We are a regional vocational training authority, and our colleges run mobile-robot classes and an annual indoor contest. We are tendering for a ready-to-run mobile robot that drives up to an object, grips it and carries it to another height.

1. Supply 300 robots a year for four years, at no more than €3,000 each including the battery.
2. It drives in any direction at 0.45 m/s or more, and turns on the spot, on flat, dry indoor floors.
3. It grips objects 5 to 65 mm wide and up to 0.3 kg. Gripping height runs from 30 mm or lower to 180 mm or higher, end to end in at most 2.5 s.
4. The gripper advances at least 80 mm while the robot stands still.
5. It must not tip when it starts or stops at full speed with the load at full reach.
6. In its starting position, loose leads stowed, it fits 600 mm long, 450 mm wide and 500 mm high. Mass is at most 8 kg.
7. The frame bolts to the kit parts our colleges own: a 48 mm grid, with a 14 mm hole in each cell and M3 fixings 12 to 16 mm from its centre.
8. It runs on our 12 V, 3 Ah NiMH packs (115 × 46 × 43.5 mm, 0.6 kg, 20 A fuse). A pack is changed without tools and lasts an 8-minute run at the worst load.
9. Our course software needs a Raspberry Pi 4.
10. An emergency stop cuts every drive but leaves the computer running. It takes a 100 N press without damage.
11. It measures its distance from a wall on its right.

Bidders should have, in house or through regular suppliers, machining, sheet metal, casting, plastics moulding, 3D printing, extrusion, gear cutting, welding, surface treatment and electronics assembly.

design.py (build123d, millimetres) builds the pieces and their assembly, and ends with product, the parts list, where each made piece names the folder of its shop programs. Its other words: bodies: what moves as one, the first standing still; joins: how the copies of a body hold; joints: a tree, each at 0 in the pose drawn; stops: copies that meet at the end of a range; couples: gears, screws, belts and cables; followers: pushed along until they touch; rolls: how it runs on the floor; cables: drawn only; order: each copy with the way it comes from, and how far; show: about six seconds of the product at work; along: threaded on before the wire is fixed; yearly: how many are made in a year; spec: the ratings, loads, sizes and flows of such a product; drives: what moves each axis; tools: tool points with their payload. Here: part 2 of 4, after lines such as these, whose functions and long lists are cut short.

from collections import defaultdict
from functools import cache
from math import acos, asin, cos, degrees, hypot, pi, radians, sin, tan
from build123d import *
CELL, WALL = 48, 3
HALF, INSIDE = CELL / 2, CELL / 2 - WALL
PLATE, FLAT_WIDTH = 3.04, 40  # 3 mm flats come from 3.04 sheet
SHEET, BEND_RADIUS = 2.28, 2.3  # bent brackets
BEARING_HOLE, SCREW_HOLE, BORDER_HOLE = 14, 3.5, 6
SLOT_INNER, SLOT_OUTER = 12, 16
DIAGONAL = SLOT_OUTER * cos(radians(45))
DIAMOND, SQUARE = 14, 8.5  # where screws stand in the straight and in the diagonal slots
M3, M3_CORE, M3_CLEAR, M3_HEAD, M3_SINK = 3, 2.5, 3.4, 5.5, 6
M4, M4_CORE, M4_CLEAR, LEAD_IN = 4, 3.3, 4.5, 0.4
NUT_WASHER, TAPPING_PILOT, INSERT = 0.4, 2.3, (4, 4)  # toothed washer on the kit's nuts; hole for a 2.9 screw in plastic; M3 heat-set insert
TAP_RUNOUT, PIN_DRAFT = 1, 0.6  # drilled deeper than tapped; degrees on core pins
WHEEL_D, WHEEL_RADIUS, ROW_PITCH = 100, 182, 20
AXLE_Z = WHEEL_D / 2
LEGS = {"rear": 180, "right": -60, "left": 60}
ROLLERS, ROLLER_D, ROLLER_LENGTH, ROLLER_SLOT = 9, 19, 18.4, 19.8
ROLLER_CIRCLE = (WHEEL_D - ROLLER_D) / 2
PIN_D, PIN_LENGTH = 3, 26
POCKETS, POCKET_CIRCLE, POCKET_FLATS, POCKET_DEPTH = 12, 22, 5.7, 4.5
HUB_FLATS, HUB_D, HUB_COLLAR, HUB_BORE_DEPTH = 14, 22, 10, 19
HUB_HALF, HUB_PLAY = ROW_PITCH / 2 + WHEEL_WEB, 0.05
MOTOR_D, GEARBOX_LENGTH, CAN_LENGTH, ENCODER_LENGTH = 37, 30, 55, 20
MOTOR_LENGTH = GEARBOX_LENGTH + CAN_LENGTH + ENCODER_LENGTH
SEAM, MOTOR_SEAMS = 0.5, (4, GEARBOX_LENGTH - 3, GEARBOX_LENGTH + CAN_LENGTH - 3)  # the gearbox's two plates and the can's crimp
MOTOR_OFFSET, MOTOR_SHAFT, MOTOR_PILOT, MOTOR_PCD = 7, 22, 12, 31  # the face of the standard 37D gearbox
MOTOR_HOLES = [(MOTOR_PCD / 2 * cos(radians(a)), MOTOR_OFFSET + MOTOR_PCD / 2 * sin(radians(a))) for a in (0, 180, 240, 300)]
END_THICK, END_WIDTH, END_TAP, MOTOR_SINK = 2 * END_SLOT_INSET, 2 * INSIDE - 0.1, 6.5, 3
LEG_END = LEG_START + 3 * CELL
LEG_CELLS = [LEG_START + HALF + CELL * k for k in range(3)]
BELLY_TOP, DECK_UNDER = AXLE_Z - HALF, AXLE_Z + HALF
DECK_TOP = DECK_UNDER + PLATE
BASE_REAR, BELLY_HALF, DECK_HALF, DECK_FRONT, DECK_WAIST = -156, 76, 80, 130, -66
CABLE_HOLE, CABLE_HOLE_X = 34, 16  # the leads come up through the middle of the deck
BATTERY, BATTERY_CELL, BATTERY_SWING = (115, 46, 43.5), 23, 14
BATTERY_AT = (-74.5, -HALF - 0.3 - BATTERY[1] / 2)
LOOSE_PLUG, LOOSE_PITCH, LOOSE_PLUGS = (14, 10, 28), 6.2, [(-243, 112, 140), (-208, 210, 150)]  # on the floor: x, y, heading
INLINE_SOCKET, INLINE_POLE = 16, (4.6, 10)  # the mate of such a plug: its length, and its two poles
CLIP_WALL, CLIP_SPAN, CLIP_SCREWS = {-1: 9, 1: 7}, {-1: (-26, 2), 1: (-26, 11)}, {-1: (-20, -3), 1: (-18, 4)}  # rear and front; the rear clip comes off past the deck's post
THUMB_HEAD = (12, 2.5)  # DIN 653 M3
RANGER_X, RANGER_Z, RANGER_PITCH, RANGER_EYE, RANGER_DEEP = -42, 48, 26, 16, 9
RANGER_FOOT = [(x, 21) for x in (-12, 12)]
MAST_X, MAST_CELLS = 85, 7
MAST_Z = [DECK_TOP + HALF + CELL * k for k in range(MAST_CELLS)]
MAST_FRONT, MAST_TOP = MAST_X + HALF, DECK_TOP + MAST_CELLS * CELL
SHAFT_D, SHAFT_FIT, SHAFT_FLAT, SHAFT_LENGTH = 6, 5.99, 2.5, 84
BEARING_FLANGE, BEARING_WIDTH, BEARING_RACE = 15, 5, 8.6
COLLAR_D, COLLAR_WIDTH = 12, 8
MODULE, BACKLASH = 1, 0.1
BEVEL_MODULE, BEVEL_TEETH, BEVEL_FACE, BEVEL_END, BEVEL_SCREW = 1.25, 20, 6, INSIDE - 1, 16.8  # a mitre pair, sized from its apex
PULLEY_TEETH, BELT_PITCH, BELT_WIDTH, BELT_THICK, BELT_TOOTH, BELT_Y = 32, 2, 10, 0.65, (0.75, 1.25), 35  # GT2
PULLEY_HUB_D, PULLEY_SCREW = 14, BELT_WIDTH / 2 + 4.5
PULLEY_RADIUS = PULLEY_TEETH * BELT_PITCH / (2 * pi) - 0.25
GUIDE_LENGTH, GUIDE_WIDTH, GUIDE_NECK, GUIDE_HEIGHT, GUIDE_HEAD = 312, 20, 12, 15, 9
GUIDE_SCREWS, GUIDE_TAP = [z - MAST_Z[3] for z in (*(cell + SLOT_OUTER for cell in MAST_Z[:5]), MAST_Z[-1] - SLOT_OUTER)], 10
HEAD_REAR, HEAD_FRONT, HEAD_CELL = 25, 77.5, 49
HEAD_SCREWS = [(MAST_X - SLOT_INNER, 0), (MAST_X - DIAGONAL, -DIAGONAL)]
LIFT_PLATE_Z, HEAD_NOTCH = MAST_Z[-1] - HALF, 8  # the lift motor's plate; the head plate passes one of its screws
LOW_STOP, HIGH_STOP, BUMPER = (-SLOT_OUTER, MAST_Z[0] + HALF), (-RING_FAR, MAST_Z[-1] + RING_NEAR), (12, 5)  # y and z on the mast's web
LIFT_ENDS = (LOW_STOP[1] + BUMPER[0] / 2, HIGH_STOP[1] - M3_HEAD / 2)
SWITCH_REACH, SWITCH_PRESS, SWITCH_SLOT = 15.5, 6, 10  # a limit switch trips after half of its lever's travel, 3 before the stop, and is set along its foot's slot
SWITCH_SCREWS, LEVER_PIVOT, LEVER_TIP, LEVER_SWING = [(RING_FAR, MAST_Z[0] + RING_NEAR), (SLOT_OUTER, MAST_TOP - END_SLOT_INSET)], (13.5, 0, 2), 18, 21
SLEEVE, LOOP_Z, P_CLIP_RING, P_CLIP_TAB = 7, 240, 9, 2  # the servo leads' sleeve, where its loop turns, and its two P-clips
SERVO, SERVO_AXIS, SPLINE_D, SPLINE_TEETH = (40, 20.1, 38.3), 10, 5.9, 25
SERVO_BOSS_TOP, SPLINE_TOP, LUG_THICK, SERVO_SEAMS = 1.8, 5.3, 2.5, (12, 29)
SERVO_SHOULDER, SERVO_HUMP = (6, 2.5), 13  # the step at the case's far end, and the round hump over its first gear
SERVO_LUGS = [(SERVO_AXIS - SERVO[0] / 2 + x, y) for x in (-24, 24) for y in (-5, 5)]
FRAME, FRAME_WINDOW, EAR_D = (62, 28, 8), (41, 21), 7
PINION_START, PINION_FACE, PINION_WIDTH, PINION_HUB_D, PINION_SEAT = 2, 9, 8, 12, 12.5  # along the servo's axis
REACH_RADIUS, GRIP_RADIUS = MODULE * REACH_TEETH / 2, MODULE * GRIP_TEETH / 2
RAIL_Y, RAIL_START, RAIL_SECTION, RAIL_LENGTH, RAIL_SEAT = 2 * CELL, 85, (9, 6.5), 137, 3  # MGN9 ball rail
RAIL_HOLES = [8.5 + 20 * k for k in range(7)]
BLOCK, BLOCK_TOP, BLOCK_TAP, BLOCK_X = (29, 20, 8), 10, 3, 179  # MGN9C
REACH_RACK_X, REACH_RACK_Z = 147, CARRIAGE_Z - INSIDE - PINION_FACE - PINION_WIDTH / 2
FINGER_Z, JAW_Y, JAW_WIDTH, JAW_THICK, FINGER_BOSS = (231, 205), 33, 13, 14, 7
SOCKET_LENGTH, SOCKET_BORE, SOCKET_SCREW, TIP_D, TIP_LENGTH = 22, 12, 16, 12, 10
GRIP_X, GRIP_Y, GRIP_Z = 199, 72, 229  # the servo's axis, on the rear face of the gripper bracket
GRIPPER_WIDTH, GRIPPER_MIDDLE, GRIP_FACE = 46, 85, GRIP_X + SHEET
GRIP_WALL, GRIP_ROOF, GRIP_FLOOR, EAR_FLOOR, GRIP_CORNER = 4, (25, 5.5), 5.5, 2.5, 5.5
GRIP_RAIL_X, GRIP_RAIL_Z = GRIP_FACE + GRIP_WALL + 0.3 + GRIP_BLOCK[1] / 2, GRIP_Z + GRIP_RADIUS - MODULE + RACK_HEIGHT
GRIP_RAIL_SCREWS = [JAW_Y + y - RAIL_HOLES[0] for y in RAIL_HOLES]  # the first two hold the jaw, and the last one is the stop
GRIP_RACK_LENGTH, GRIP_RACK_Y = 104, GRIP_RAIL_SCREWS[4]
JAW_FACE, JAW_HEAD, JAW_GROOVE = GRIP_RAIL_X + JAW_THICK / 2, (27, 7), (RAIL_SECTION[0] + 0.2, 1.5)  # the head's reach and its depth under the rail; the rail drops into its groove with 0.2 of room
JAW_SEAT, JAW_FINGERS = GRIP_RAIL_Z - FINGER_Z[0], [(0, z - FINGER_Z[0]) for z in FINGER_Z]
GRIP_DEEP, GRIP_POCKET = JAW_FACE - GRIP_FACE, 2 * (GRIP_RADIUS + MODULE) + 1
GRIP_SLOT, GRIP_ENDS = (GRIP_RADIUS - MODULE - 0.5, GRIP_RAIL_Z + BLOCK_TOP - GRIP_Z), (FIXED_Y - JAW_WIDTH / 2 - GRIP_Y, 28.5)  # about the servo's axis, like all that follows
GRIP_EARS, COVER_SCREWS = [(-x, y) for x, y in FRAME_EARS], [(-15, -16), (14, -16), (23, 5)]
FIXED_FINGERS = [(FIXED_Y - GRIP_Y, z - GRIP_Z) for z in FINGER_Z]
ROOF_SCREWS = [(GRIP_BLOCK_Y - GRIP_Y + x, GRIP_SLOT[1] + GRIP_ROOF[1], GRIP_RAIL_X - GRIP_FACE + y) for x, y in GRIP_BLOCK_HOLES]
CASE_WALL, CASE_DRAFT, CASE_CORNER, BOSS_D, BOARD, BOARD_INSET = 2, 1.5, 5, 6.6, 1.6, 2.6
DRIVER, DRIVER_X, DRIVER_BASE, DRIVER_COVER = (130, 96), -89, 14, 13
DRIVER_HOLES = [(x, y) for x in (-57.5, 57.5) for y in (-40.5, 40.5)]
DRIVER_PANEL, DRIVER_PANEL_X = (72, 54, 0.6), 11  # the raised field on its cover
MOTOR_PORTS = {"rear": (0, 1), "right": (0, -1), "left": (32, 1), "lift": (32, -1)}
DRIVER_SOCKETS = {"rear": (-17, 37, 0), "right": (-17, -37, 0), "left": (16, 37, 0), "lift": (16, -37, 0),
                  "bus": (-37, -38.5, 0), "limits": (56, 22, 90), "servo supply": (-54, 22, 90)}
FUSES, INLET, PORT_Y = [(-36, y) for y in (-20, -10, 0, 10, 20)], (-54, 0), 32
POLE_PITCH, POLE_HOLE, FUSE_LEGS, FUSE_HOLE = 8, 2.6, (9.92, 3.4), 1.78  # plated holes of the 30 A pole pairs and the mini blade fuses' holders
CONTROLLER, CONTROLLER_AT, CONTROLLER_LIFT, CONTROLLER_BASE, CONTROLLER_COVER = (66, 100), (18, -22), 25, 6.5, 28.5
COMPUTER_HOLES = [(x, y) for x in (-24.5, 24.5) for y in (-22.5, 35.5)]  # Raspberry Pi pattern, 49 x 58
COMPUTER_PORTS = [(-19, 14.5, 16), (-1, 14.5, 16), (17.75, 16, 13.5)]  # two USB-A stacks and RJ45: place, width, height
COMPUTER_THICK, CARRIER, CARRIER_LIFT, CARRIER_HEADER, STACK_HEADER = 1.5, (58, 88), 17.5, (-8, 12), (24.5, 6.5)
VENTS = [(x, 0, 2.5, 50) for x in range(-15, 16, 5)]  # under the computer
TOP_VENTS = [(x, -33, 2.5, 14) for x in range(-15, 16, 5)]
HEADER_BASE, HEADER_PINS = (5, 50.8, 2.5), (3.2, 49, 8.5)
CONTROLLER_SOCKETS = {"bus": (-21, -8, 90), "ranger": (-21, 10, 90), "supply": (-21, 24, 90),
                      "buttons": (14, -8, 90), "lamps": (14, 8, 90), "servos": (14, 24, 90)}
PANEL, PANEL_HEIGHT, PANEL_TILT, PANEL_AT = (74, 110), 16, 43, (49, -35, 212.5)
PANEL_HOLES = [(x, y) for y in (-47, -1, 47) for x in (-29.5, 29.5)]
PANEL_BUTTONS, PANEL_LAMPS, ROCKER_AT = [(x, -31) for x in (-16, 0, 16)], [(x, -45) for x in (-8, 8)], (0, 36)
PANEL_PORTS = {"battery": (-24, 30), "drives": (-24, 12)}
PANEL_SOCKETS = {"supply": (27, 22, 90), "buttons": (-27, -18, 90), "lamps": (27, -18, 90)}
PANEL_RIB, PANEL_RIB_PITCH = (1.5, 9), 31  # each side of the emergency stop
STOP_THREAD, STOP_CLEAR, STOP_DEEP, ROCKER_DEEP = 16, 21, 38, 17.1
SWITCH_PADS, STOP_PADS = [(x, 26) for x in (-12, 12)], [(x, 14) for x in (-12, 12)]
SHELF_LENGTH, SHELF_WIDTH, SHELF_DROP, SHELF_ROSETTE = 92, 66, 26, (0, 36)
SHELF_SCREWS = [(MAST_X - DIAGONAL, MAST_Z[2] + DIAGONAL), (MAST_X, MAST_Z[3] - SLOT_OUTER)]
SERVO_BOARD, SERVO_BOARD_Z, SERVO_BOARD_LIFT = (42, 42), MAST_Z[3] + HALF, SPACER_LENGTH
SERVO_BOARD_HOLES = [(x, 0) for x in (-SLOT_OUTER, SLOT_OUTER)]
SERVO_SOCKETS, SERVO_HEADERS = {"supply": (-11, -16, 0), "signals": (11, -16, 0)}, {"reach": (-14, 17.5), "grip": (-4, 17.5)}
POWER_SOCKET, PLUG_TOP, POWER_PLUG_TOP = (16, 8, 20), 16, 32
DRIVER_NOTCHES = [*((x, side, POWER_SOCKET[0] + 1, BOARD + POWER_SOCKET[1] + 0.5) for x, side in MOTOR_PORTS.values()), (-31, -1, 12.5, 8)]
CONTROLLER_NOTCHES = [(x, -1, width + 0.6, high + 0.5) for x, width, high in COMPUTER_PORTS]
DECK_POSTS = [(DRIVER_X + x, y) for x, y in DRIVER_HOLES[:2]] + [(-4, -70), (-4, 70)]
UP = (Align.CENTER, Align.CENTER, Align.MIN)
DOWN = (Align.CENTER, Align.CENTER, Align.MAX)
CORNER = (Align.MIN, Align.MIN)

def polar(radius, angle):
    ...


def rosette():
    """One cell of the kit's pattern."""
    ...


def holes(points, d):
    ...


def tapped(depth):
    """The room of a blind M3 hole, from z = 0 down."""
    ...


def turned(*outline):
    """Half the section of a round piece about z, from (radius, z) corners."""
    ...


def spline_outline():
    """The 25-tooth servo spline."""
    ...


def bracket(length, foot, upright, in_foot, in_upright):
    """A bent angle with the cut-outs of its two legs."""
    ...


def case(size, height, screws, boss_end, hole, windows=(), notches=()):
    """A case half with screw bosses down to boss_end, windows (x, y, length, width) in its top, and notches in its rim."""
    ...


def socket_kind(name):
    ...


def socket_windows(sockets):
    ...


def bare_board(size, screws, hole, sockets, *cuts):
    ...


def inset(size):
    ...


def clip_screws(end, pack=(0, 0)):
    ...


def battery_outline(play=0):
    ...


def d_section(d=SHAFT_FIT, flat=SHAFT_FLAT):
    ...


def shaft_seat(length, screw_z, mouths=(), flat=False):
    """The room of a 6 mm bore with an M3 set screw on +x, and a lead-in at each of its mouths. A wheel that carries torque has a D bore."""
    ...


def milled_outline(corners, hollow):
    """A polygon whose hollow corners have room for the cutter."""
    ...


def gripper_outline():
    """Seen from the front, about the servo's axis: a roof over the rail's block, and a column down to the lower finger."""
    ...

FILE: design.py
def make_gripper_body():
    """Holds the grip rail's block, houses the pinion and carries the fixed fingers. Its back lies on z = 0."""
    with BuildPart() as part:
        extrude(gripper_outline(), GRIP_ROOF[0], dir=(0, 0, 1))
        with Locations((0, GRIP_SLOT[1], GRIP_DEEP)):
            Box(2 * CELL, 2 * CELL, CELL, align=(Align.CENTER, Align.MAX, Align.MIN), mode=Mode.SUBTRACT)
        with Locations((0, sum(GRIP_SLOT) / 2, GRIP_WALL)):
            Box(2 * CELL, GRIP_SLOT[1] - GRIP_SLOT[0], CELL, align=UP, mode=Mode.SUBTRACT)
        with Locations((0, 0, GRIP_DEEP)):
            CounterBoreHole(BEARING_HOLE / 2, GRIP_POCKET / 2, GRIP_DEEP - GRIP_FLOOR)
            with Locations(*GRIP_EARS):
                CounterBoreHole(SCREW_HOLE / 2, M3_SINK / 2, GRIP_DEEP - EAR_FLOOR)
            with Locations(*FIXED_FINGERS):
                Hole(M4_CLEAR / 2)
            with Locations(*COVER_SCREWS):
                add(tapped(END_TAP), mode=Mode.SUBTRACT)
        with Locations(*(Plane(spot, z_dir=(0, 1, 0)) for spot in ROOF_SCREWS)):
            Cylinder(M3_CLEAR / 2, GRIP_ROOF[1], align=DOWN, mode=Mode.SUBTRACT)
    return part.part


def make_gripper_cover():
    """Guards the pinion, whose screw is reached through the middle."""
    near = FIXED_FINGERS[0][0] + FINGER_BOSS
    with BuildPart() as part:
        with BuildSketch():
            with Locations((near, -INSIDE)):
                RectangleRounded(GRIP_ENDS[1] - near, INSIDE + GRIP_SLOT[0], 2, align=CORNER)
            add([holes(COVER_SCREWS, SCREW_HOLE), holes([(0, 0)], BORDER_HOLE)], mode=Mode.SUBTRACT)
        extrude(amount=PLATE)
    return part.part


def jaw_outline():
    """Seen from the front, about the upper finger: a column, and a head that lies under the rail."""
    side, foot, top = JAW_WIDTH / 2, JAW_FINGERS[1][1] - FINGER_BOSS, JAW_SEAT + JAW_GROOVE[1]
    hollow = (side, JAW_SEAT - JAW_HEAD[1])
    return milled_outline([(-side, foot), (side, foot), hollow, (JAW_HEAD[0], hollow[1]), (JAW_HEAD[0], top), (-side, top)], [hollow])


def make_moving_jaw():
    """The grip rail lies in a groove in its head. Its back lies on z = 0."""
    with BuildPart() as part:
        extrude(jaw_outline(), JAW_THICK, dir=(0, 0, 1))
        with Locations(*JAW_FINGERS):
            Hole(M4_CLEAR / 2)
        with Locations(Plane((0, JAW_SEAT, JAW_THICK / 2), x_dir=(1, 0, 0), z_dir=(0, 1, 0))):
            Box(2 * CELL, *JAW_GROOVE, align=UP, mode=Mode.SUBTRACT)
            with Locations((0, 0)):
                add(tapped(END_TAP), mode=Mode.SUBTRACT)
            with Locations((GRIP_RAIL_SCREWS[1] - JAW_Y, 0)):
                Cylinder(M3 / 2, JAW_HEAD[1], align=DOWN, mode=Mode.SUBTRACT)
    return part.part


def make_finger_socket():
    with BuildPart() as part:
        Cylinder(COLLAR_D / 2, SOCKET_LENGTH, align=UP)
        chamfer(part.edges().filter_by(GeomType.CIRCLE), 0.4)
        Hole(M4 / 2)
        with Locations((0, 0, SOCKET_LENGTH - SOCKET_BORE)):
            add(shaft_seat(SOCKET_BORE, SOCKET_SCREW - SOCKET_LENGTH + SOCKET_BORE, [SOCKET_BORE]), mode=Mode.SUBTRACT)
    return part.part


def make_finger_tip():
    """A soft sleeve, stretched over the finger's end."""
    with BuildPart() as part:
        Cylinder(TIP_D / 2, TIP_LENGTH, align=UP)
        chamfer(part.edges().filter_by(GeomType.CIRCLE), 1)
        extrude(d_section(SHAFT_D - 0.3), TIP_LENGTH, mode=Mode.SUBTRACT)
    return part.part


# ---------------------------------------------------------------- controllers and panel
def make_driver_base():
    return case(DRIVER, DRIVER_BASE, DRIVER_HOLES, 0, M3_CLEAR)


def make_driver_cover():
    fuses = [(x, y, 13, 5.6) for x, y in FUSES]
    inlet = (*INLET, POWER_SOCKET[1] + 1, POWER_SOCKET[0] + 1)
    with BuildPart() as part:
        add(case(DRIVER, DRIVER_COVER, DRIVER_HOLES, BOARD, M3_CLEAR, [*socket_windows(DRIVER_SOCKETS), *fuses, inlet], DRIVER_NOTCHES))
        with BuildSketch(Plane.XY.offset(DRIVER_COVER)):
            with Locations((DRIVER_PANEL_X, 0)):
                RectangleRounded(*DRIVER_PANEL[:2], CASE_CORNER)
        extrude(amount=DRIVER_PANEL[2], taper=30)
        with BuildSketch(Plane.XY.offset(DRIVER_COVER - CASE_WALL)):
            with Locations((DRIVER_PANEL_X, 0)):
                RectangleRounded(DRIVER_PANEL[0] - CASE_WALL, DRIVER_PANEL[1] - CASE_WALL, CASE_CORNER - CASE_WALL / 2)
        extrude(amount=DRIVER_PANEL[2], taper=30, mode=Mode.SUBTRACT)
    return part.part


def make_driver_board():
    with BuildSketch() as cuts:
        with Locations(*((x, side * PORT_Y) for x, side in MOTOR_PORTS.values()), Pos(*INLET) * Rot(0, 0, 90)):
            with GridLocations(POLE_PITCH, 0, 2, 1):
                Circle(POLE_HOLE / 2)
        with Locations(*FUSES):
            with GridLocations(*FUSE_LEGS, 2, 2):
                Circle(FUSE_HOLE / 2)
    return bare_board(inset(DRIVER), DRIVER_HOLES, 3.2, DRIVER_SOCKETS, cuts.sketch)


def make_controller_base():
    return case(CONTROLLER, CONTROLLER_BASE, [(-x, y) for x, y in COMPUTER_HOLES], COMPUTER_THICK, 2.9, VENTS)


def make_controller_cover():
    return case(CONTROLLER, CONTROLLER_COVER, COMPUTER_HOLES, CARRIER_LIFT + BOARD, 2.9, [*socket_windows(CONTROLLER_SOCKETS), (*CARRIER_HEADER, 9, 36), *TOP_VENTS], CONTROLLER_NOTCHES)


def make_controller_board():
    return bare_board(CARRIER, COMPUTER_HOLES, 2.7, CONTROLLER_SOCKETS)


def make_panel_cover():
    with BuildPart() as part:
        add(case(PANEL, PANEL_HEIGHT, PANEL_HOLES, BOARD, M3_CLEAR, [(*ROCKER_AT, 19.3, 13)]))
        for points, d in (([(0, 0)], STOP_THREAD + 0.3), (PANEL_BUTTONS, 9.6), (PANEL_LAMPS, 5.4)):
            extrude(holes(points, d), PANEL_HEIGHT, mode=Mode.SUBTRACT)
        with BuildSketch(Plane.XY.offset(PANEL_HEIGHT - CASE_WALL)):
            with GridLocations(0, PANEL_RIB_PITCH, 1, 2):
                Rectangle(PANEL[0] - 1.3 * CASE_WALL, PANEL_RIB[0])
        extrude(amount=-PANEL_RIB[1], taper=PIN_DRAFT)
    return part.part


def make_panel_board():
    with BuildSketch() as cuts:
        Circle(STOP_CLEAR / 2)
        with Locations(ROCKER_AT):
            RectangleRounded(12, 8, 1)
        with Locations(*PANEL_PORTS.values()):
            with GridLocations(POLE_PITCH, 0, 2, 1):
                Circle(POLE_HOLE / 2)
        add(holes(SWITCH_PADS + STOP_PADS, POLE_HOLE))
    return bare_board(inset(PANEL), PANEL_HOLES, 3.2, PANEL_SOCKETS, cuts.sketch)


def make_servo_board():
    return bare_board(SERVO_BOARD, SERVO_BOARD_HOLES, 3.2, SERVO_SOCKETS)


def make_panel_shelf():
    """Its foot carries the panel's standoffs; its upright hangs down on the mast."""
    with BuildSketch() as foot:
        add(holes([(x, -HALF - PANEL_AT[1] - y) for x, y in PANEL_HOLES[:4]], SCREW_HOLE))
        with Locations(SHELF_ROSETTE):
            add(rosette())
    spots = [SHELF.inverse() * Pos(x, -HALF, z) for x, z in SHELF_SCREWS]
    return bracket(SHELF_LENGTH, SHELF_WIDTH, SHELF_DROP, foot.sketch, holes([(p.position.X, p.position.Z) for p in spots], SCREW_HOLE))


# ---------------------------------------------------------------- bought parts
def screw(d, length, head, high, key, domed=False):
    with BuildPart() as part:
        Cylinder(d / 2, length, align=DOWN)
        Cylinder(head / 2, high, align=UP)
        if domed:
            fillet(part.edges().group_by(Axis.Z)[-1], high - 0.3)
        with BuildSketch(Plane.XY.offset(high)):
            RegularPolygon(key / 2, 6, major_radius=False)
        extrude(amount=-0.55 * high, mode=Mode.SUBTRACT)
    return part.part


def cap_screw(length, d=M3):
    return screw(d, length, *{2.5: (4.5, 2.5, 2), 3: (M3_HEAD, 3, 2.5), 4: (7, 4, 3)}[d])


def button_screw(length):
    return screw(M3, length, 5.7, 1.65, 2, True)


def tapping_screw(length):
    return screw(2.9, length, 5.5, 2.4, 1.5, True)


def thumb_screw(length):
    with BuildPart() as part:
        Cylinder(THUMB_HEAD[0] / 2, THUMB_HEAD[1], align=UP)
        chamfer(part.edges().filter_by(GeomType.CIRCLE), 0.3)
        Cylinder(M3 / 2, length, align=DOWN)
    return part.part


def set_screw(d, length):
    with BuildPart() as part:
        Cylinder(d / 2, length, align=DOWN)
        with BuildSketch():
            RegularPolygon(d / 4, 6, major_radius=False)
        extrude(amount=-1.5, mode=Mode.SUBTRACT)
    return part.part


def nut(flats=5.5, d=M3, high=2.4, locking=False):
    with BuildPart() as part:
        with BuildSketch():
            RegularPolygon(flats / 2, 6, major_radius=False)
        extrude(amount=high)
        if locking:
            Cylinder(2.6, 4, align=UP)
        Hole(d / 2)
    return part.part


def toothed_nut():
    """The kit's self-locking nut, on its captive toothed washer."""
    with BuildPart() as part:
        add(sleeve(6, 3.2, NUT_WASHER))
        with Locations((0, 0, NUT_WASHER)):
            add(nut())
    return part.part


def sleeve(d, bore, length):
    with BuildPart() as part:
        Cylinder(d / 2, length, align=UP)
        if bore:
            Hole(bore / 2)
    return part.part


def heat_set_insert():
    with BuildPart() as part:
        Cylinder(INSERT[0] / 2, INSERT[1], align=DOWN)
        Hole(M3 / 2)
    return part.part


def gearmotor():
    """The gearbox's face lies on z = 0 about the shaft."""
    with BuildPart() as part:
        with Locations((0, MOTOR_OFFSET, 0)):
            Cylinder(MOTOR_D / 2, GEARBOX_LENGTH, align=DOWN)
            Cylinder(MOTOR_D / 2 - 0.5, GEARBOX_LENGTH + CAN_LENGTH, align=DOWN)
            with Locations(*((0, 0, -z) for z in MOTOR_SEAMS)):
                add(sleeve(MOTOR_D + 1, MOTOR_D - 1.6, SEAM), mode=Mode.SUBTRACT)
        Cylinder(MOTOR_PILOT / 2, 6, align=UP)
        with Locations((0, 0, 6)):
            Cylinder(SHAFT_D / 2 + 0.02, 18, align=DOWN, mode=Mode.SUBTRACT)
        with Locations(*MOTOR_HOLES):
            Cylinder(M3 / 2, 6.5, align=DOWN, mode=Mode.SUBTRACT)
    return part.part


def encoder_cap():
    with BuildPart() as part:
        with Locations((0, MOTOR_OFFSET, -MOTOR_LENGTH)):
            Cylinder(MOTOR_D / 2, ENCODER_LENGTH, align=UP)
        fillet(part.edges().group_by(Axis.Z)[0], 3)
    return part.part


def motor_shaft():
    with BuildPart() as part:
        with Locations((0, 0, 8)):
            Cylinder(SHAFT_FIT / 2, 20, align=DOWN)
        extrude(d_section(), MOTOR_SHAFT)
    return part.part


def ball_track(play=0):
    """Where a bearing's rings meet."""
    r = BEARING_RACE / 2 + play
    return [(r, -1), (r, 0.5 - play), (r + 1.2, 0.5 - play), (r + 1.2, 2.5 + play), (r, 2.5 + play), (r, BEARING_WIDTH - 1)]


def bearing_outer():
    """The flange's back lies on z = 0."""
    with BuildPart() as part:
        revolve(turned(*ball_track(0.05)[::-1], (BEARING_FLANGE / 2, -1), (BEARING_FLANGE / 2, 0), (BEARING_HOLE / 2, 0),
                       (BEARING_HOLE / 2, BEARING_WIDTH - 1.3), (BEARING_HOLE / 2 - 0.3, BEARING_WIDTH - 1)), Axis.Z)
    return part.part


def bearing_inner():
    with BuildPart() as part:
        revolve(turned((SHAFT_D / 2, -1), *ball_track(), (SHAFT_D / 2, BEARING_WIDTH - 1)), Axis.Z)
    return part.part


def bevel_gear():
    """One of a mitre pair: spherical involute teeth about z, the cone's apex at the origin."""
    cone, reach = pi / 4, BEVEL_MODULE * hypot(BEVEL_TEETH, BEVEL_TEETH) / 2
    tip, root, base = cone + BEVEL_MODULE / reach, cone - 1.25 * BEVEL_MODULE / reach, asin(sin(cone) * cos(radians(20)))
    involute = lambda g: acos(cos(g) / cos(base)) / sin(base) - acos(tan(base) / tan(g)) if g > base else 0
    half = lambda g: degrees((pi / 2 - BACKLASH) / BEVEL_TEETH + involute(cone) - involute(g))
    flank = [root + (tip - root) * k / 4 for k in range(5)]
    tooth = [(g, -half(g)) for g in flank] + [(g, half(g)) for g in reversed(flank)]
    edge = lambda along, g: (along / cos(g - cone) * sin(g), along / cos(g - cone) * cos(g))
    toe, heel, nose = edge(reach - BEVEL_FACE, root - 0.03), edge(reach, root - 0.03), BEARING_RACE / 2
    with BuildPart() as part:
        for z in (1, BEVEL_END):
            with BuildSketch(Plane.XY.offset(z)):
                Polygon(*(polar(z * tan(g), 360 / BEVEL_TEETH * k + a) for k in range(BEVEL_TEETH) for g, a in tooth), align=None)
        loft(ruled=True)
        revolve(turned((0, toe[1]), toe, edge(reach - BEVEL_FACE, tip + 0.02), edge(reach, tip + 0.02), heel,
                       (PULLEY_HUB_D / 2, heel[1] + 0.5), (PULLEY_HUB_D / 2, BEVEL_END - 1), (nose, BEVEL_END), (0, BEVEL_END)), Axis.Z, mode=Mode.INTERSECT)
        add(shaft_seat(BEVEL_END, BEVEL_SCREW, [BEVEL_END], flat=True), mode=Mode.SUBTRACT)
    return part.part


def pulley():
    """GT2, about the belt's middle plane."""
    wide = BELT_WIDTH + 0.6
    with BuildPart() as part:
        with BuildSketch():
            Circle(PULLEY_RADIUS)
            with PolarLocations(PULLEY_RADIUS - 0.2, PULLEY_TEETH):
                Circle(0.56, mode=Mode.SUBTRACT)
        extrude(amount=wide / 2, both=True)
        with Locations((0, 0, -wide / 2 - 0.5), (0, 0, wide / 2 + 0.5)):
            Cylinder(PULLEY_RADIUS + 2.5, 1)
        Cylinder(PULLEY_HUB_D / 2, PULLEY_SCREW + 3, align=UP)
        with Locations((0, 0, -wide)):
            add(shaft_seat(3 * wide, wide + PULLEY_SCREW, flat=True), mode=Mode.SUBTRACT)
    return part.part


def belt():
    """An open length, one end in the belt arm and one in the tensioner."""
    with BuildPart() as part:
        with BuildSketch():
            SlotCenterToCenter(MAST_Z[-1] - MAST_Z[0], 2 * (PULLEY_RADIUS + BELT_THICK))
            SlotCenterToCenter(MAST_Z[-1] - MAST_Z[0], 2 * PULLEY_RADIUS, mode=Mode.SUBTRACT)
        extrude(amount=BELT_WIDTH / 2, both=True)
    return part.part


def limit_switch():
    """On its foot, whose slot runs back from the z axis; the lever faces +x."""
    with BuildPart() as part:
        with BuildSketch():
            with Locations((-SWITCH_SLOT / 2, 0)):
                Rectangle(SWITCH_SLOT + 9, 6.4)
                SlotCenterToCenter(SWITCH_SLOT, M3_CLEAR, mode=Mode.SUBTRACT)
        extrude(amount=2)
        with Locations((9.5, 0, 0)):
            Box(10, 6.4, 20, align=UP)
        with Locations(LEVER_PIVOT):
            Cylinder(0.52, 6.4, rotation=(90, 0, 0), mode=Mode.SUBTRACT)
            with Locations((0.5, 0, -1)):
                Box(3, 4.2, 19, align=UP, mode=Mode.SUBTRACT)
    return part.part


def switch_lever():
    (x, _, z), tip = LEVER_PIVOT, SWITCH_REACH + SWITCH_PRESS
    with BuildPart() as part:
        with BuildSketch(Plane.XZ):
            Polygon((x - 0.15, z), (x + 0.15, z), (tip, LEVER_TIP), (tip - 0.3, LEVER_TIP), align=None)
        extrude(amount=2, both=True)
        with Locations(LEVER_PIVOT):
            Cylinder(0.5, 6.4, rotation=(90, 0, 0))
    return part.part


def servo():
    """Placed like its frame."""
    with BuildPart() as part:
        with BuildSketch(Plane.XY.offset(SERVO_BOSS_TOP - 2)):
            with Locations((SERVO_AXIS - SERVO[0] / 2, 0)):
                RectangleRounded(*SERVO[:2], 2.5)
        extrude(amount=2 - SERVO[2])
        with BuildSketch(Plane.XY.offset(SERVO_BOSS_TOP - 2)):
            with Locations((SERVO_AXIS - SERVO[0], 0)):
                Rectangle(2 * SERVO_SHOULDER[0], SERVO[1])
            with Locations((SERVO_AXIS - SERVO[0] + SERVO_SHOULDER[0] / 2 + SERVO_HUMP / 2, 0)):
                Circle(SERVO_HUMP / 2, mode=Mode.SUBTRACT)
        extrude(amount=-SERVO_SHOULDER[1], mode=Mode.SUBTRACT)
        with BuildSketch(*(Plane.XY.offset(-z) for z in SERVO_SEAMS)):
            with Locations((SERVO_AXIS - SERVO[0] / 2, 0)):
                Rectangle(*SERVO[:2])
                RectangleRounded(SERVO[0] - SEAM, SERVO[1] - SEAM, 2.5, mode=Mode.SUBTRACT)
        extrude(amount=-SEAM, mode=Mode.SUBTRACT)
        with Locations((SERVO_AXIS - SERVO[0] / 2, 0, SERVO_BOSS_TOP - SERVO[2])):
            with GridLocations(SERVO[0] - 6, SERVO[1] - 6, 2, 2):
                Cylinder(1.8, 1, align=UP, mode=Mode.SUBTRACT)  # the case's four screws
        with BuildSketch(Plane.XY.offset(-FRAME[2])):
            with Locations((SERVO_AXIS - SERVO[0] / 2, 0)):
                RectangleRounded(55, 18.5, 2)
            add(holes(SERVO_LUGS, 3.8), mode=Mode.SUBTRACT)
        extrude(amount=-LUG_THICK)
        with Locations((0, 0, SERVO_BOSS_TOP)):
            Cylinder(5, 1, align=DOWN)
            with Locations((0, 0, -1)):
                Cylinder(6.5, 1, align=DOWN)
            Cylinder(SPLINE_D / 2 + 0.02, 8, align=DOWN, mode=Mode.SUBTRACT)
    return part.part


def servo_spline():
    with BuildPart() as part:
        with Locations((0, 0, SERVO_BOSS_TOP)):
            Cylinder(SPLINE_D / 2, 8, align=DOWN)
        with BuildSketch():
            Polygon(*spline_outline(), align=None)
        extrude(amount=SPLINE_TOP)
        with Locations((0, 0, SPLINE_TOP)):
            Cylinder(M3 / 2, 6.5, align=DOWN, mode=Mode.SUBTRACT)
    return part.part


def rail_section(play=0):
    """A rail with a ball groove in each flank."""
    w, h = RAIL_SECTION[0] / 2 + play, RAIL_SECTION[1] + play
    half = [(w, 0), (w, 3.5), (w - 1, 4.5), (w, 5.5), (w, h)]
    with BuildSketch(Plane.YZ, mode=Mode.PRIVATE) as sketch:
        Polygon(*half, *((-y, z) for y, z in reversed(half)), align=None)
    return sketch.sketch


def rail():
    with BuildPart() as part:
        extrude(rail_section(), RAIL_LENGTH, dir=(1, 0, 0))
        with Locations(*((x, 0, RAIL_SECTION[1]) for x in RAIL_HOLES)):
            CounterBoreHole(SCREW_HOLE / 2, M3_SINK / 2, RAIL_SECTION[1] - RAIL_SEAT)
    return part.part


def rail_block(size, threads):
    with BuildPart() as part:
        with Locations((0, 0, BLOCK_TOP)):
            Box(*size, align=DOWN)
            with Locations(*threads):
                Cylinder(M3 / 2, BLOCK_TAP, align=DOWN, mode=Mode.SUBTRACT)
        extrude(rail_section(0.04), size[0], both=True, mode=Mode.SUBTRACT)
    return part.part


def battery():
    with BuildPart() as part:
        extrude(battery_outline(), BATTERY[2])
    return part.part


def ranger():
    with BuildPart() as part:
        Box(45, 20, RANGER_DEEP - 2.1, align=UP)
        with GridLocations(RANGER_PITCH, 0, 2, 1):
            Cylinder(RANGER_EYE / 2, 15, align=UP)
            with Locations((0, 0, 12)):
                Cylinder(RANGER_EYE / 2 - 2, 3, align=UP, mode=Mode.SUBTRACT)
    return part.part


def ranger_mesh():
    return sleeve(RANGER_EYE - 4, 0, 2)


def computer():
    """The top of its board lies on z = 0."""
    with BuildPart() as part:
        with BuildSketch():
            with Locations((0, -3.5)):
                RectangleRounded(56, 85, 3)
            add(holes(COMPUTER_HOLES, 2.75), mode=Mode.SUBTRACT)
        extrude(amount=-COMPUTER_THICK)
        with Locations((4.5, 10, 0)):
            Box(15, 15, 2.4, align=UP)
        with Locations(STACK_HEADER):
            Box(*HEADER_BASE, align=UP)
            Box(*HEADER_PINS, align=UP)
        for x, width, high in COMPUTER_PORTS:
            with Locations((x, -40, 0)):
                Box(width, 18, high, align=UP)
            with Locations(*((x, -45, z) for z in ((4, 12) if high > 15 else (high / 2,)))):
                Box(width - 2.4, 12, 5.2 if high > 15 else 9, mode=Mode.SUBTRACT)
    return part.part


def stacking_header():
    """Stands on the base of the computer's header, and reaches up to the carrier board."""
    with BuildPart() as part:
        with Locations((0, 0, HEADER_BASE[2])):
            Box(*HEADER_BASE[:2], CARRIER_LIFT - HEADER_BASE[2], align=UP)
        Box(*HEADER_PINS, align=UP, mode=Mode.SUBTRACT)
    return part.part


def lead_clip():
    """A P-clip: its screw is the z axis, and the sleeve runs along y."""
    with BuildPart() as part:
        with BuildSketch(Plane.XZ):
            with Locations((-P_CLIP_RING / 2, 0)):
                Rectangle(1.5 * P_CLIP_RING, P_CLIP_TAB, align=CORNER)
            with Locations((P_CLIP_RING, P_CLIP_RING / 2)):
                Circle(P_CLIP_RING / 2)
                Circle(SLEEVE / 2, mode=Mode.SUBTRACT)
        extrude(amount=P_CLIP_RING / 2, both=True)
        Hole(M3_CLEAR / 2)
    return part.part


def grommet(hole, wall):
    """Its groove runs from z = 0 to the wall's thickness."""
    r, lip = hole / 2, 1.5
    with BuildPart() as part:
        revolve(turned((r - lip, -lip), (r + lip, -lip), (r + lip, 0), (r, 0), (r, wall), (r + lip, wall), (r + lip, wall + lip), (r - lip, wall + lip)), Axis.Z)
        chamfer(part.edges().group_by(Axis.Z)[0] + part.edges().group_by(Axis.Z)[-1], 0.8)
    return part.part


def push_bush(hole, wall):
    """Lines a cable hole from its face z = 0, where the other side has no room for a lip."""
    r, lip = hole / 2, 1.5
    with BuildPart() as part:
        revolve(turned((r - lip, -wall), (r + 0.2, -wall), (r + 0.2, 0), (r + lip, 0), (r + lip, lip), (r - lip, lip)), Axis.Z)
    return part.part


def block(*size):
    with BuildPart() as part:
        Box(*size, align=UP)
    return part.part


def keyed(size, wall):
    """A plug's nose, with one corner cut off as its key."""
    x, y = size[0] / 2 - wall, size[1] / 2 - wall
    with BuildSketch(mode=Mode.PRIVATE) as sketch:
        Polygon((-x, -y), (x, -y), (x, y - 1.2), (x - 1.2, y), (-x, y), align=None)
    return sketch.sketch


def socket(size, floor):
    with BuildPart() as part:
        Box(*size, align=UP)
        with BuildSketch(Plane.XY.offset(floor)):
            add(keyed(size, 0.8))
        extrude(amount=size[2], mode=Mode.SUBTRACT)
    return part.part


def plug(size, floor, top):
    with BuildPart() as part:
        with BuildSketch(Plane.XY.offset(floor)):
            add(keyed(size, 0.8))
        extrude(amount=size[2] - floor)
        with Locations((0, 0, size[2])):
            Box(size[0], size[1], top - size[2], align=UP)
    return part.part


def battery_plug():
    """Two round poles and a latch; its leads enter at z = 0."""
    with BuildPart() as part:
        Box(*LOOSE_PLUG, align=UP)
        fillet(part.edges().filter_by(Axis.Z), 2)
        with Locations((0, 0, LOOSE_PLUG[2])):
            with GridLocations(LOOSE_PITCH, 0, 2, 1):
                Hole(INLINE_POLE[0] / 2, INLINE_POLE[1])
        with Locations((0, LOOSE_PLUG[1] / 2, LOOSE_PLUG[2] - 2)):
            Box(4, 4, 14, align=DOWN)
    return part.part


def battery_socket():
    """The plug's mate, placed like it."""
    with BuildPart() as part:
        with Locations((0, 0, LOOSE_PLUG[2])):
            Box(*LOOSE_PLUG[:2], INLINE_SOCKET, align=UP)
        fillet(part.edges().filter_by(Axis.Z), 2)
        with Locations((0, 0, LOOSE_PLUG[2])):
            with GridLocations(LOOSE_PITCH, 0, 2, 1):
                Cylinder(INLINE_POLE[0] / 2, INLINE_POLE[1], align=DOWN)
    return part.part


def fuse_holder():
    with BuildPart() as part:
        Box(16, 6.7, 9, align=UP)
        with Locations((0, 0, 2)):
            Box(10.9, 0.8, 7, align=UP, mode=Mode.SUBTRACT)
    return part.part


def blade_fuse():
    with BuildPart() as part:
        with Locations((0, 0, 2)):
            Box(10.9, 0.8, 7, align=UP)
        with Locations((0, 0, 9)):
            Box(11, 3.8, 10, align=UP)
    return part.part


def stop_switch():
    """The panel's face lies on z = 0."""
    with BuildPart() as part:
        revolve(turned((0, -STOP_DEEP), (STOP_THREAD / 2 - 0.5, -STOP_DEEP), (STOP_THREAD / 2 - 0.5, -10), (STOP_THREAD / 2, -10), (STOP_THREAD / 2, 0), (10, 0), (10, 3), (7, 4), (7, 8), (0, 8)), Axis.Z)
    return part.part


def stop_mushroom():
    with BuildPart() as part:
        with Locations((0, 0, 8)):
            Cylinder(13, 11, align=UP)
        fillet(part.edges().group_by(Axis.Z)[-1], 5)
    return part.part


def rocker_switch():
    """A springy catch at each end holds it under the panel."""
    with BuildPart() as part:
        Box(19, 12.7, 11, align=DOWN)
        with GridLocations(17.3, 0, 2, 1):
            Box(1.7, 6.6, 9.5, align=DOWN, mode=Mode.SUBTRACT)
        with BuildSketch(Plane.XZ):
            Polygon((8.7, -9.5), (9.5, -9.5), (10.1, -2.6), (10.1, -CASE_WALL - 0.05), (8.7, -CASE_WALL - 0.05), align=None)
            mirror(about=Plane.YZ)
        extrude(amount=3, both=True)
        Box(7.8, 4.8, ROCKER_DEEP, align=DOWN)
        Box(21, 15, 2, align=UP)
        with BuildSketch(Plane.XZ):
            Polygon((-8.3, 2), (8.3, 2), (8.3, 5.1), (0, 3.1), (-8.3, 3.1), align=None)
        extrude(amount=5, both=True)
    return part.part


def push_button():
    with BuildPart() as part:
        Box(12, 12, 7, align=UP)
        Cylinder(4.5, PANEL_HEIGHT + 0.5, align=UP)
    return part.part


def lamp():
    with BuildPart() as part:
        Cylinder(2.5, PANEL_HEIGHT + 1, align=UP)
        fillet(part.edges().group_by(Axis.Z)[-1], 2.4)
    return part.part


# ---------------------------------------------------------------- where each copy stands, and the order of assembly
X, Y, Z = Vector(1, 0, 0), Vector(0, 1, 0), Vector(0, 0, 1)
WORLD = Location()
places, bodies = defaultdict(list), defaultdict(list, frame=[])
order, joints, joins, couples, stops, drives = [], [], [], [], [], []


def frame(origin, x=X, z=Z):
    return Plane(origin, x, z).location


def point(place, at=(0, 0, 0)):
    return [round(v, 3) for v in (place * Pos(*at)).position]


def way(place, direction):
    return [round(v, 6) for v in (place * Pos(*direction)).position - place.position]


def put(name, place, body="frame"):
    places[name].append(place)
    bodies[body].append(copy := f"{name}-{len(places[name])}")
    return copy


def step(copies, direction=None, travel=60, place=WORLD):
    copies = [copies] if isinstance(copies, str) else list(copies)
    return {"put": copies, "from": way(place, direction), "travel": travel} if direction else {"put": copies}


def detour(copies, place, *moves):
    return {"put": [copies] if isinstance(copies, str) else list(copies), "path": [way(place, move) for move in moves]}


def group(name, steps):
    order.append({"group": name, "steps": steps})
    return "@" + name


def screws(kind, place, spots, head, body="frame", grip=None, travel=45, nut_from=None, nut_travel=6):
    """The steps for screws whose heads bear at the spots and face along head; with a grip, nuts follow, in tight places from the side."""
    seats = [place * Plane(spot, z_dir=head).location for spot in spots]
    steps = [step([put(kind, seat, body) for seat in seats], head, travel, place)]
    if grip:
        nuts = [put("Nut M3", seat * Pos(0, 0, -grip) * Rot(180, 0, 0), body) for seat in seats]
        steps.append(detour(nuts, place, -head * 5, nut_from * 60) if nut_from else step(nuts, -head, nut_travel, place))
    return steps


def set_screws(place, z, body, kind="Set screw M3x4", length=4):
    """The step for a set screw on the flat of the shaft that is the z axis of place."""
    return screws(kind, place, [(SHAFT_FLAT + length, 0, z)], X, body, travel=30)


def shifted(steps, copy, move):
    """Steps for which a rail's block or a loose shaft is first pushed out of the way."""
    return [{**each, "aside": {copy: list(move)}} for each in steps]


def hinge(name, on, place, **more):
    joints.append({"name": name, "type": "hinge", "on": on, "moves": name, "at": point(place), "axis": way(place, Z), **more})


def flange_screws(place, body="frame", kind="Screw M3x8"):
    """The four screws of an end plate or motor plate."""
    return [s for side in (-1, 1) for s in screws(kind, place, [(side * HALF, y, END_THICK / 2) for y in (-SLOT_OUTER, SLOT_OUTER)], X * side, body, travel=15)]

def motor_unit(name, place, spin, body):
    """A gearmotor on its plate: the steps, its case and its shaft."""
    case_, cap, shaft = put("Gearmotor", place), put("Encoder cap", place), put("Motor shaft", spin, body)
    steps = [step([case_, cap, shaft]), step(put("Motor plate", place), Z, 40, place),
             *screws("Button screw M3x10", place, [(x, y, END_THICK - MOTOR_SINK) for x, y in MOTOR_HOLES], Z)]
    return steps, case_, shaft


def omni_wheel(name, place):
    """Two rows of rollers between four halves: the group, and its treads."""
    steps, treads, outer = [], [], ROW_PITCH - POCKET_DEPTH
    for row in (place * Pos(0, 0, -ROW_PITCH / 2) * Rot(0, 0, 60), place * Pos(0, 0, ROW_PITCH / 2)):
        rollers = []
        for k in range(ROLLERS):
            axle, body = row * Rot(0, 0, 360 / ROLLERS * k) * frame((ROLLER_CIRCLE, 0, 0), X, Y), f"{name} roller {len(treads) + 1}"
            core, tread = put("Roller core", axle, body), put("Roller", axle, body)
            rollers.append(group(body, [step(core), step(tread, Z, 30, axle), step(put("Roller pin", axle * Pos(0, 0, -PIN_LENGTH / 2), name), Z, 30, axle)]))
            joins.append([tread, core, "overmould"])
            hinge(body, name, axle)
            treads.append(tread)
        steps += [step(put("Wheel half", row * Rot(180, 0, 0), name), Z if steps else None, 30, place), step(rollers, Z, 30, place), step(put("Wheel half", row, name), Z, 30, place)]
    turns = [place * Rot(0, 0, a) for a in (0, 30, 120, 150, 240, 270)]
    steps += [step([put("Lock nut M3", turn * Pos(POCKET_CIRCLE, 0, outer), name) for turn in turns], Z, 15, place),
              step([put("Screw M3x35", turn * Pos(POCKET_CIRCLE, 0, -outer) * Rot(180, 0, 0), name) for turn in turns], -Z, 45, place)]
    return group(name, steps), treads[ROLLERS:] + treads[:ROLLERS]


def connectors(seats, board, kind=None):
    """Sockets soldered to a board: their copies, and the steps for their plugs."""
    sockets, plugs = [], []
    for name, seat in seats.items():
        sockets.append(put((kind or socket_kind(name)) + " socket", seat))
        plugs.append(step(plug_ := put((kind or socket_kind(name)) + " plug", seat), Z, 12, seat))
        joins.extend([[sockets[-1], board, "solder"], [plug_, sockets[-1], "press"]])
    return sockets, plugs


def seats_on(place, sockets):
    return {name: place * Pos(x, y, BOARD) * Rot(0, 0, angle) for name, (x, y, angle) in sockets.items()}


def servo_unit(name, place, carrier, rack_place, kind, radius):
    """A servo in its frame, and the pinion that meshes with a rack: the group, and the pinion's steps."""
    x = (rack_place.inverse() * place).position.X
    lean = (round(x / (pi * MODULE)) * pi * MODULE - x) / radius
    spin, body = frame(place.position, way(rack_place, (sin(lean), 0, -cos(lean))), way(place, Z)), name + " pinion"
    case_, spline, pinion = put("Servo", place, carrier), put("Servo spline", spin, body), put(kind, spin, body)
    unit = group(name + " servo", [step([case_, spline]), step(put("Servo frame", place, carrier), Z, 20, place),
                                   *screws("Screw M3x10", place, [(x, y, -FRAME[2] - LUG_THICK) for x, y in SERVO_LUGS], -Z, carrier)])
    hinge(body, carrier, spin)
    return unit, [step(pinion, Z, 20, place), *screws("Screw M3x12", spin, [(0, 0, PINION_SEAT)], Z, body, travel=20)], [case_, spline], pinion


# Legs and wheel drives; the controller takes 0.4 s to start and to stop, so that the loaded robot stays on its rear wheel
MOTOR_RPM, MOTOR_RATED, MOTOR_STALL, SERVO_RPM, SERVO_STALL = 100, 1.2, 5, 62, 1.96
base = [step(put("Belly plate", Pos(0, 0, BELLY_TOP - PLATE)))]
wheel_steps, tyres, motor_at = [], {}, {}
for leg, angle in LEGS.items():
    turn, wheel = Rot(0, 0, angle), leg + " wheel"
    base += [step(put("Channel 144", turn * Pos(LEG_CELLS[1], 0, AXLE_Z)), Z),
             *screws("Screw M3x10", turn, [(r, y, BELLY_TOP + WALL) for r in LEG_CELLS[:2] for y in (-DIAMOND, DIAMOND)], Z, grip=WALL + PLATE, travel=60)]
    motor_at[leg], axle = turn * frame((LEG_END - END_THICK, 0, AXLE_Z), Y, X), turn * frame((WHEEL_RADIUS, 0, AXLE_Z), -Z, X)
    steps, case_, shaft = motor_unit(leg, motor_at[leg], turn * frame((LEG_END - END_THICK, 0, AXLE_Z), -Z, X), wheel)
    steps += [step(put("Wheel hub", axle, wheel), Z, 30, axle), *set_screws(axle, -HUB_HALF - HUB_COLLAR / 2, wheel, "Set screw M4x8", 8)]
    base += [step(group(leg + " drive", steps), Z), *flange_screws(motor_at[leg])]
    hinge(wheel, "frame", axle)
    drives.append({"joint": wheel, "by": [case_, shaft], "rated": MOTOR_RATED, "peak": MOTOR_STALL, "speed": 6 * MOTOR_RPM})
    built, tyres[wheel] = omni_wheel(wheel, axle)
    wheel_steps += [step(built, Z, 50, axle), step(put("Hub cap", axle * Pos(0, 0, HUB_HALF), wheel), Z, 20, axle),
                    *screws("Screw M4x10", axle, [(0, 0, HUB_HALF + SHEET)], Z, wheel)]
base += [step(put("Channel 48", frame((MAST_X, 0, AXLE_Z), Y, X)), Z),
         *screws("Screw M3x10", WORLD, [(MAST_X + x, y, BELLY_TOP - PLATE) for x in (-DIAGONAL, DIAGONAL) for y in (-DIAGONAL, DIAGONAL)], -Z, grip=WALL + PLATE),
         step([put("Standoff 48", Pos(x, y, BELLY_TOP)) for x, y in DECK_POSTS], Z),
         *screws("Screw M3x10", WORLD, [(x, y, BELLY_TOP - PLATE) for x, y in DECK_POSTS], -Z)]

# Deck, motor controller and main controller
driver_at = Pos(DRIVER_X, 0, DECK_TOP + DRIVER_BASE)
board = put("Driver board", driver_at)
driver_seats = seats_on(driver_at, DRIVER_SOCKETS)
motor_ports = {name: driver_at * frame((x, side * (DRIVER[1] / 2 - POWER_SOCKET[2]), BOARD + POWER_SOCKET[1] / 2), X * side, Y * side) for name, (x, side) in MOTOR_PORTS.items()}
inlet_at = driver_at * Pos(*INLET, BOARD) * Rot(0, 0, -90)
signal, signal_plugs = connectors(driver_seats, board)
power, power_plugs = connectors({**motor_ports, "inlet": inlet_at}, board, "Power")
holders = [put("Fuse holder", driver_at * Pos(x, y, BOARD)) for x, y in FUSES]
fuses = [put("Blade fuse", driver_at * Pos(x, y, BOARD)) for x, y in FUSES]
joins += [j for holder, fuse in zip(holders, fuses) for j in ([holder, board, "solder"], [fuse, holder, "press"])]
driver = group("driver board", [step(board), step(signal + power + holders, Z, 30)])
driver_steps = [step(put("Driver base", driver_at * Rot(0, 180, 0)), Z), step(driver, Z), step(put("Driver cover", driver_at), Z),
                *screws("Screw M3x35", driver_at, [(x, y, DRIVER_COVER) for x, y in DRIVER_HOLES[:2]], Z),
                *screws("Screw M3x30", driver_at, [(x, y, DRIVER_COVER) for x, y in DRIVER_HOLES[2:]], Z),
                step(fuses, Z, 25), *signal_plugs, *power_plugs]

controller_at = Pos(*CONTROLLER_AT, DECK_TOP + CONTROLLER_LIFT + CONTROLLER_BASE)
carrier_at = controller_at * Pos(0, 0, CARRIER_LIFT)
board, header = put("Controller board", carrier_at), put("Stacking header", controller_at * Pos(*STACK_HEADER))
controller_seats = seats_on(carrier_at, CONTROLLER_SOCKETS)
signal, signal_plugs = connectors(controller_seats, board)
joins += [[header, board, "solder"], [header, "Computer-1", "press"]]
carrier = group("carrier board", [step(board), step(signal, Z, 30), step(header, -Z, 30)])
deck = group("deck", [step(put("Deck", Pos(0, 0, DECK_UNDER))),
                      step([put("Standoff 25", Pos(CONTROLLER_AT[0] + x, CONTROLLER_AT[1] + y, DECK_TOP)) for x, y in COMPUTER_HOLES], Z),
                      *screws("Screw M2.5x8", Pos(*CONTROLLER_AT), [(x, y, DECK_UNDER) for x, y in COMPUTER_HOLES], -Z),
                      step(put("Ranger bracket", Pos(RANGER_X, -DECK_HALF, DECK_TOP)), Z),
                      *screws("Screw M3x10", WORLD, [(RANGER_X + x, y - DECK_HALF, DECK_UNDER) for x, y in RANGER_FOOT], -Z, grip=SHEET + PLATE),
                      step(bush := put("Deck bush", Pos(CABLE_HOLE_X, 0, DECK_TOP)), Z, 15)])
joins.append([bush, "Deck-1", "press"])
controller_steps = [step(put("Controller base", controller_at * Rot(0, 180, 0)), Z), step(put("Computer", controller_at), Z),
                    step([put("Board spacer", controller_at * Pos(x, y)) for x, y in COMPUTER_HOLES], Z), step(carrier, Z), step(put("Controller cover", controller_at), Z),
                    *screws("Screw M2.5x40", controller_at, [(x, y, CONTROLLER_COVER) for x, y in COMPUTER_HOLES], Z), *signal_plugs]

# Battery and ranger
battery_at, ranger_at = Pos(*BATTERY_AT, BELLY_TOP), frame((RANGER_X, -DECK_HALF - PLATE, RANGER_Z), X, -Y)
front_clip = [step(put("Front battery clip", battery_at), Z), *screws("Tapping screw 2.9x9.5", battery_at, [(x, y, -PLATE) for x, y in clip_screws(1)], -Z)]
rear_clip, inserts = put("Rear battery clip", battery_at), [put("Insert M3x4", battery_at * Pos(x, y) * Rot(180, 0, 0)) for x, y in clip_screws(-1)]
joins += [[insert, rear_clip, "press"] for insert in inserts]  # melted in
# The pack is changed without tools: with its plug pulled and the rear clip off, it swings out about its front cell and draws back past the ranger
pivot = point(battery_at, ((BATTERY[0] - BATTERY_CELL) / 2, -BATTERY_CELL / 2, 0))
battery_steps = [{**detour(put("Battery", battery_at), WORLD, Vector(polar(-56, BATTERY_SWING)), -Y * 80), "turn": {"at": pivot, "axis": [0, 0, 1], "angle": BATTERY_SWING}},
                 detour(group("rear clip", [step(rear_clip), step(inserts, -Z, 10)]), WORLD, -X * CLIP_WALL[-1], -Y * 50),
                 *screws("Thumb screw M3x8", battery_at, [(x, y, -PLATE) for x, y in clip_screws(-1)], -Z, travel=12)]
inline_at = {"panel": frame((-160, -60, 70), Y, Z), "charger": frame((-150, -65, 39), Y, -X)}  # the pack's two plugs
for name, place in inline_at.items():
    pair = [put("Battery plug", place), put("Battery socket", place)]
    battery_steps.append(step(group(name + " lead", [step(pair[0]), step(pair[1], Z, 15, place)]), -Y, 40))
    joins.append([*pair, "press"])
loose_plugs = [Pos(x, y, LOOSE_PLUG[1] / 2) * Rot(0, 0, heading) * frame((0, 0, 0), Y, X) for x, y, heading in LOOSE_PLUGS]
meshes = [put("Ranger mesh", ranger_at * Pos(x, 0, 12)) for x in (-RANGER_PITCH / 2, RANGER_PITCH / 2)]
sensor = group("ranger", [step(put("Flat 96", frame((RANGER_X, -DECK_HALF, RANGER_Z + HALF), Z, -Y))), step([put("Ranger", ranger_at), *meshes], -Y, 30), step(put("Ranger housing", ranger_at), -Y, 30),
                          *screws("Screw M3x16", ranger_at, [(0, y, RANGER_DEEP) for y in (-SLOT_OUTER, SLOT_OUTER)], Z, grip=RANGER_DEEP + PLATE)])
ranger_steps = [step(sensor, -Y), *screws("Screw M3x10", ranger_at, [(x, CELL + y, 0) for x in (-SQUARE, SQUARE) for y in (-SQUARE, SQUARE)], Z, grip=PLATE + SHEET)]

# Mast: guide rack, two cross shafts, and the lift motor under the upper one
foot_at = frame((MAST_X, 0, DECK_TOP + END_THICK), -Y, -Z)
motor_at["lift"] = frame((MAST_X, 0, LIFT_PLATE_Z - END_THICK / 2), Y, Z)
switch_at = [frame((MAST_FRONT, y, end - side * SWITCH_REACH), Z * side, X) for (y, _), end, side in zip(SWITCH_SCREWS, LIFT_ENDS, (1, -1))]
switch_steps, LEVERS = [], ("lower lever", "upper lever")
for lever, place, (y, z) in zip(LEVERS, switch_at, SWITCH_SCREWS):
    switch_steps.append([step([put("Limit switch", place), put("Switch lever", place, lever)], Y, 20), *screws("Screw M3x10", WORLD, [(MAST_FRONT + 2, y, z)], X, grip=2 + WALL)])
    hinge(lever, "frame", place * frame(LEVER_PIVOT, X, Y), range=[-LEVER_SWING, 0])
low_stop = [step(put("Bumper", frame((MAST_FRONT, *LOW_STOP), Y, X)), X, 15), *screws("Screw M3x12", WORLD, [(MAST_FRONT + BUMPER[1], *LOW_STOP)], X, grip=BUMPER[1] + WALL)]
lead_post_at = frame((MAST_X - SLOT_OUTER, HALF, SERVO_BOARD_Z), X, Y)
mast_clip_at = lead_post_at * Pos(0, 0, CONTROLLER_LIFT)
mast = [step(put("Channel 336", frame((MAST_X, 0, MAST_Z[3]), Z, -X))), step(put("End plate", foot_at), -X), *flange_screws(foot_at), *low_stop, *switch_steps[0],
        step(put("Guide rack", frame((MAST_FRONT + GUIDE_HEIGHT - MODULE, 0, MAST_Z[3]), Z, X)), X),
        *screws("Screw M3x12", WORLD, [(MAST_FRONT - WALL, 0, MAST_Z[3] + z) for z in GUIDE_SCREWS], -X, travel=60),
        step(put("Standoff 25", lead_post_at), Y), *screws("Screw M2.5x8", lead_post_at, [(0, 0, -WALL)], -Z, travel=12),
        step(put("Lead clip", mast_clip_at), Y), *screws("Screw M2.5x8", mast_clip_at, [(0, 0, P_CLIP_TAB)], Z)]
SHELF = Pos(PANEL_AT[0], -HALF, PANEL_AT[2]) * Rot(0, -PANEL_TILT, 0) * Rot(180, 0, 0)
mast += [step(put("Panel shelf", SHELF), -Y), *screws("Screw M3x10", WORLD, [(x, -HALF - SHEET, z) for x, z in SHELF_SCREWS], -Y, grip=SHEET + WALL),
         step(put("Shelf grommet", SHELF * Pos(*SHELF_ROSETTE)), -Z, 15, SHELF)]
cross, shafts, shaft_screws = {}, {}, {}
for body, z in (("idler shaft", MAST_Z[0]), ("pulley shaft", MAST_Z[-1])):
    axle = cross[body] = frame((MAST_X, 0, z), -X, Y)
    hinge(body, "frame", axle)
    for side in (axle, axle * Rot(180, 0, 0)):
        outer, inner = put("Bearing outer ring", side * Pos(0, 0, INSIDE)), put("Bearing inner ring", side * Pos(0, 0, INSIDE), body)
        mast.append(detour([outer, inner], side, -Z * 8, X * 40))
    near = axle * Pos(0, 0, 1 - INSIDE)
    kind, far, screw_z = ("Bevel gear", axle, BEVEL_SCREW) if body == "pulley shaft" else ("Collar", axle * Rot(180, 0, 0) * Pos(0, 0, 1 - INSIDE), COLLAR_WIDTH / 2)
    shafts[body], shaft_screws[body] = put("D shaft", axle * Pos(0, 0, -HALF - 1), body), [*set_screws(near, COLLAR_WIDTH / 2, body), *set_screws(far, screw_z, body)]
    mast += [step([put("Collar", near, body), put(kind, far, body)], -X), step(shafts[body], Y, 90)]
mast += shaft_screws["idler shaft"]
head_steps = [step(put("Head plate", frame((HEAD_CELL, -HALF, MAST_Z[-1]), X, -Y)), -Y),
              *screws("Screw M3x10", WORLD, [(x, -HALF - PLATE, MAST_Z[-1] + z) for x, z in HEAD_SCREWS], -Y, grip=PLATE + WALL)]
pulleys = {body: put("Pulley", cross[body] * Pos(0, 0, BELT_Y), body) for body in cross}
pulley_steps = [s for body, copy in pulleys.items() for s in (step(copy, Y), *set_screws(cross[body], BELT_Y + PULLEY_SCREW, body))]
apex = frame((MAST_X, 0, MAST_Z[-1]), -X, -Z) * Rot(0, 0, 180 / BEVEL_TEETH)
steps, lift_case, lift_shaft = motor_unit("lift", motor_at["lift"], frame(motor_at["lift"].position, way(apex, X), Z), "lift motor")
steps += [step(put("Bevel pinion", apex, "lift motor"), Z, 30), *set_screws(apex, BEVEL_SCREW, "lift motor")]
hinge("lift motor", "frame", apex)
lift_steps = [detour(group("lift drive", steps), WORLD, -Z * 6, -X * 60), *flange_screws(motor_at["lift"], kind="Button screw M3x8")]

servo_board_at = frame((MAST_X, -HALF - SERVO_BOARD_LIFT, SERVO_BOARD_Z), X, -Y)
board = put("Servo board", servo_board_at)
servo_seats = seats_on(servo_board_at, SERVO_SOCKETS)
signal, servo_plugs = connectors(servo_seats, board)
headers = [put("Servo connector", servo_board_at * Pos(x, y, BOARD)) for x, y in SERVO_HEADERS.values()]
joins += [[header, board, "solder"] for header in headers]
mast += [step([put("Spacer 5", servo_board_at * Pos(x, y, -SERVO_BOARD_LIFT)) for x, y in SERVO_BOARD_HOLES], -Y),
         step(group("servo board", [step(board), step(signal + headers, -Y, 30)]), -Y),
         *screws("Button screw M3x14", servo_board_at, [(x, y, -SERVO_BOARD_LIFT - WALL) for x, y in SERVO_BOARD_HOLES], -Z, grip=BOARD + SERVO_BOARD_LIFT + WALL, travel=16), *servo_plugs, *lift_steps]

# Gripper and slide
grip_at, body_at = frame((GRIP_X, GRIP_Y, GRIP_Z), -Y, X), frame((GRIP_FACE, GRIP_Y, GRIP_Z), Y, X)
grip_rack_at = frame((GRIP_RAIL_X, GRIP_RACK_Y, GRIP_Z + GRIP_RADIUS), Y, -Z)
reach_rack_at = frame((REACH_RACK_X, CELL + REACH_RADIUS, REACH_RACK_Z), X, -Y)
grip_servo, grip_pinion_steps, grip_motor, grip_pinion = servo_unit("grip", grip_at, "slide", grip_rack_at, "Servo pinion", GRIP_RADIUS)


def fork(body, y, outward, thick, screw_kind):
    """The steps that put two fingers on a jaw of this thickness; their flats and set screws face outward."""
    steps = []
    for z in FINGER_Z:
        root = frame((JAW_FACE, y, z), outward, X)
        rod, tip = put("D shaft", root * Pos(0, 0, SOCKET_LENGTH - SOCKET_BORE), body), put("Finger tip", root * Pos(0, 0, SOCKET_LENGTH - SOCKET_BORE + SHAFT_LENGTH - TIP_LENGTH), body)
        joins.append([tip, rod, "press"])
        steps += [step(put("Finger socket", root, body), X), *screws(screw_kind, root, [(0, 0, -thick)], -Z, body), step(rod, X, 30), *set_screws(root, SOCKET_SCREW, body), step(tip, X, 20)]
    return steps
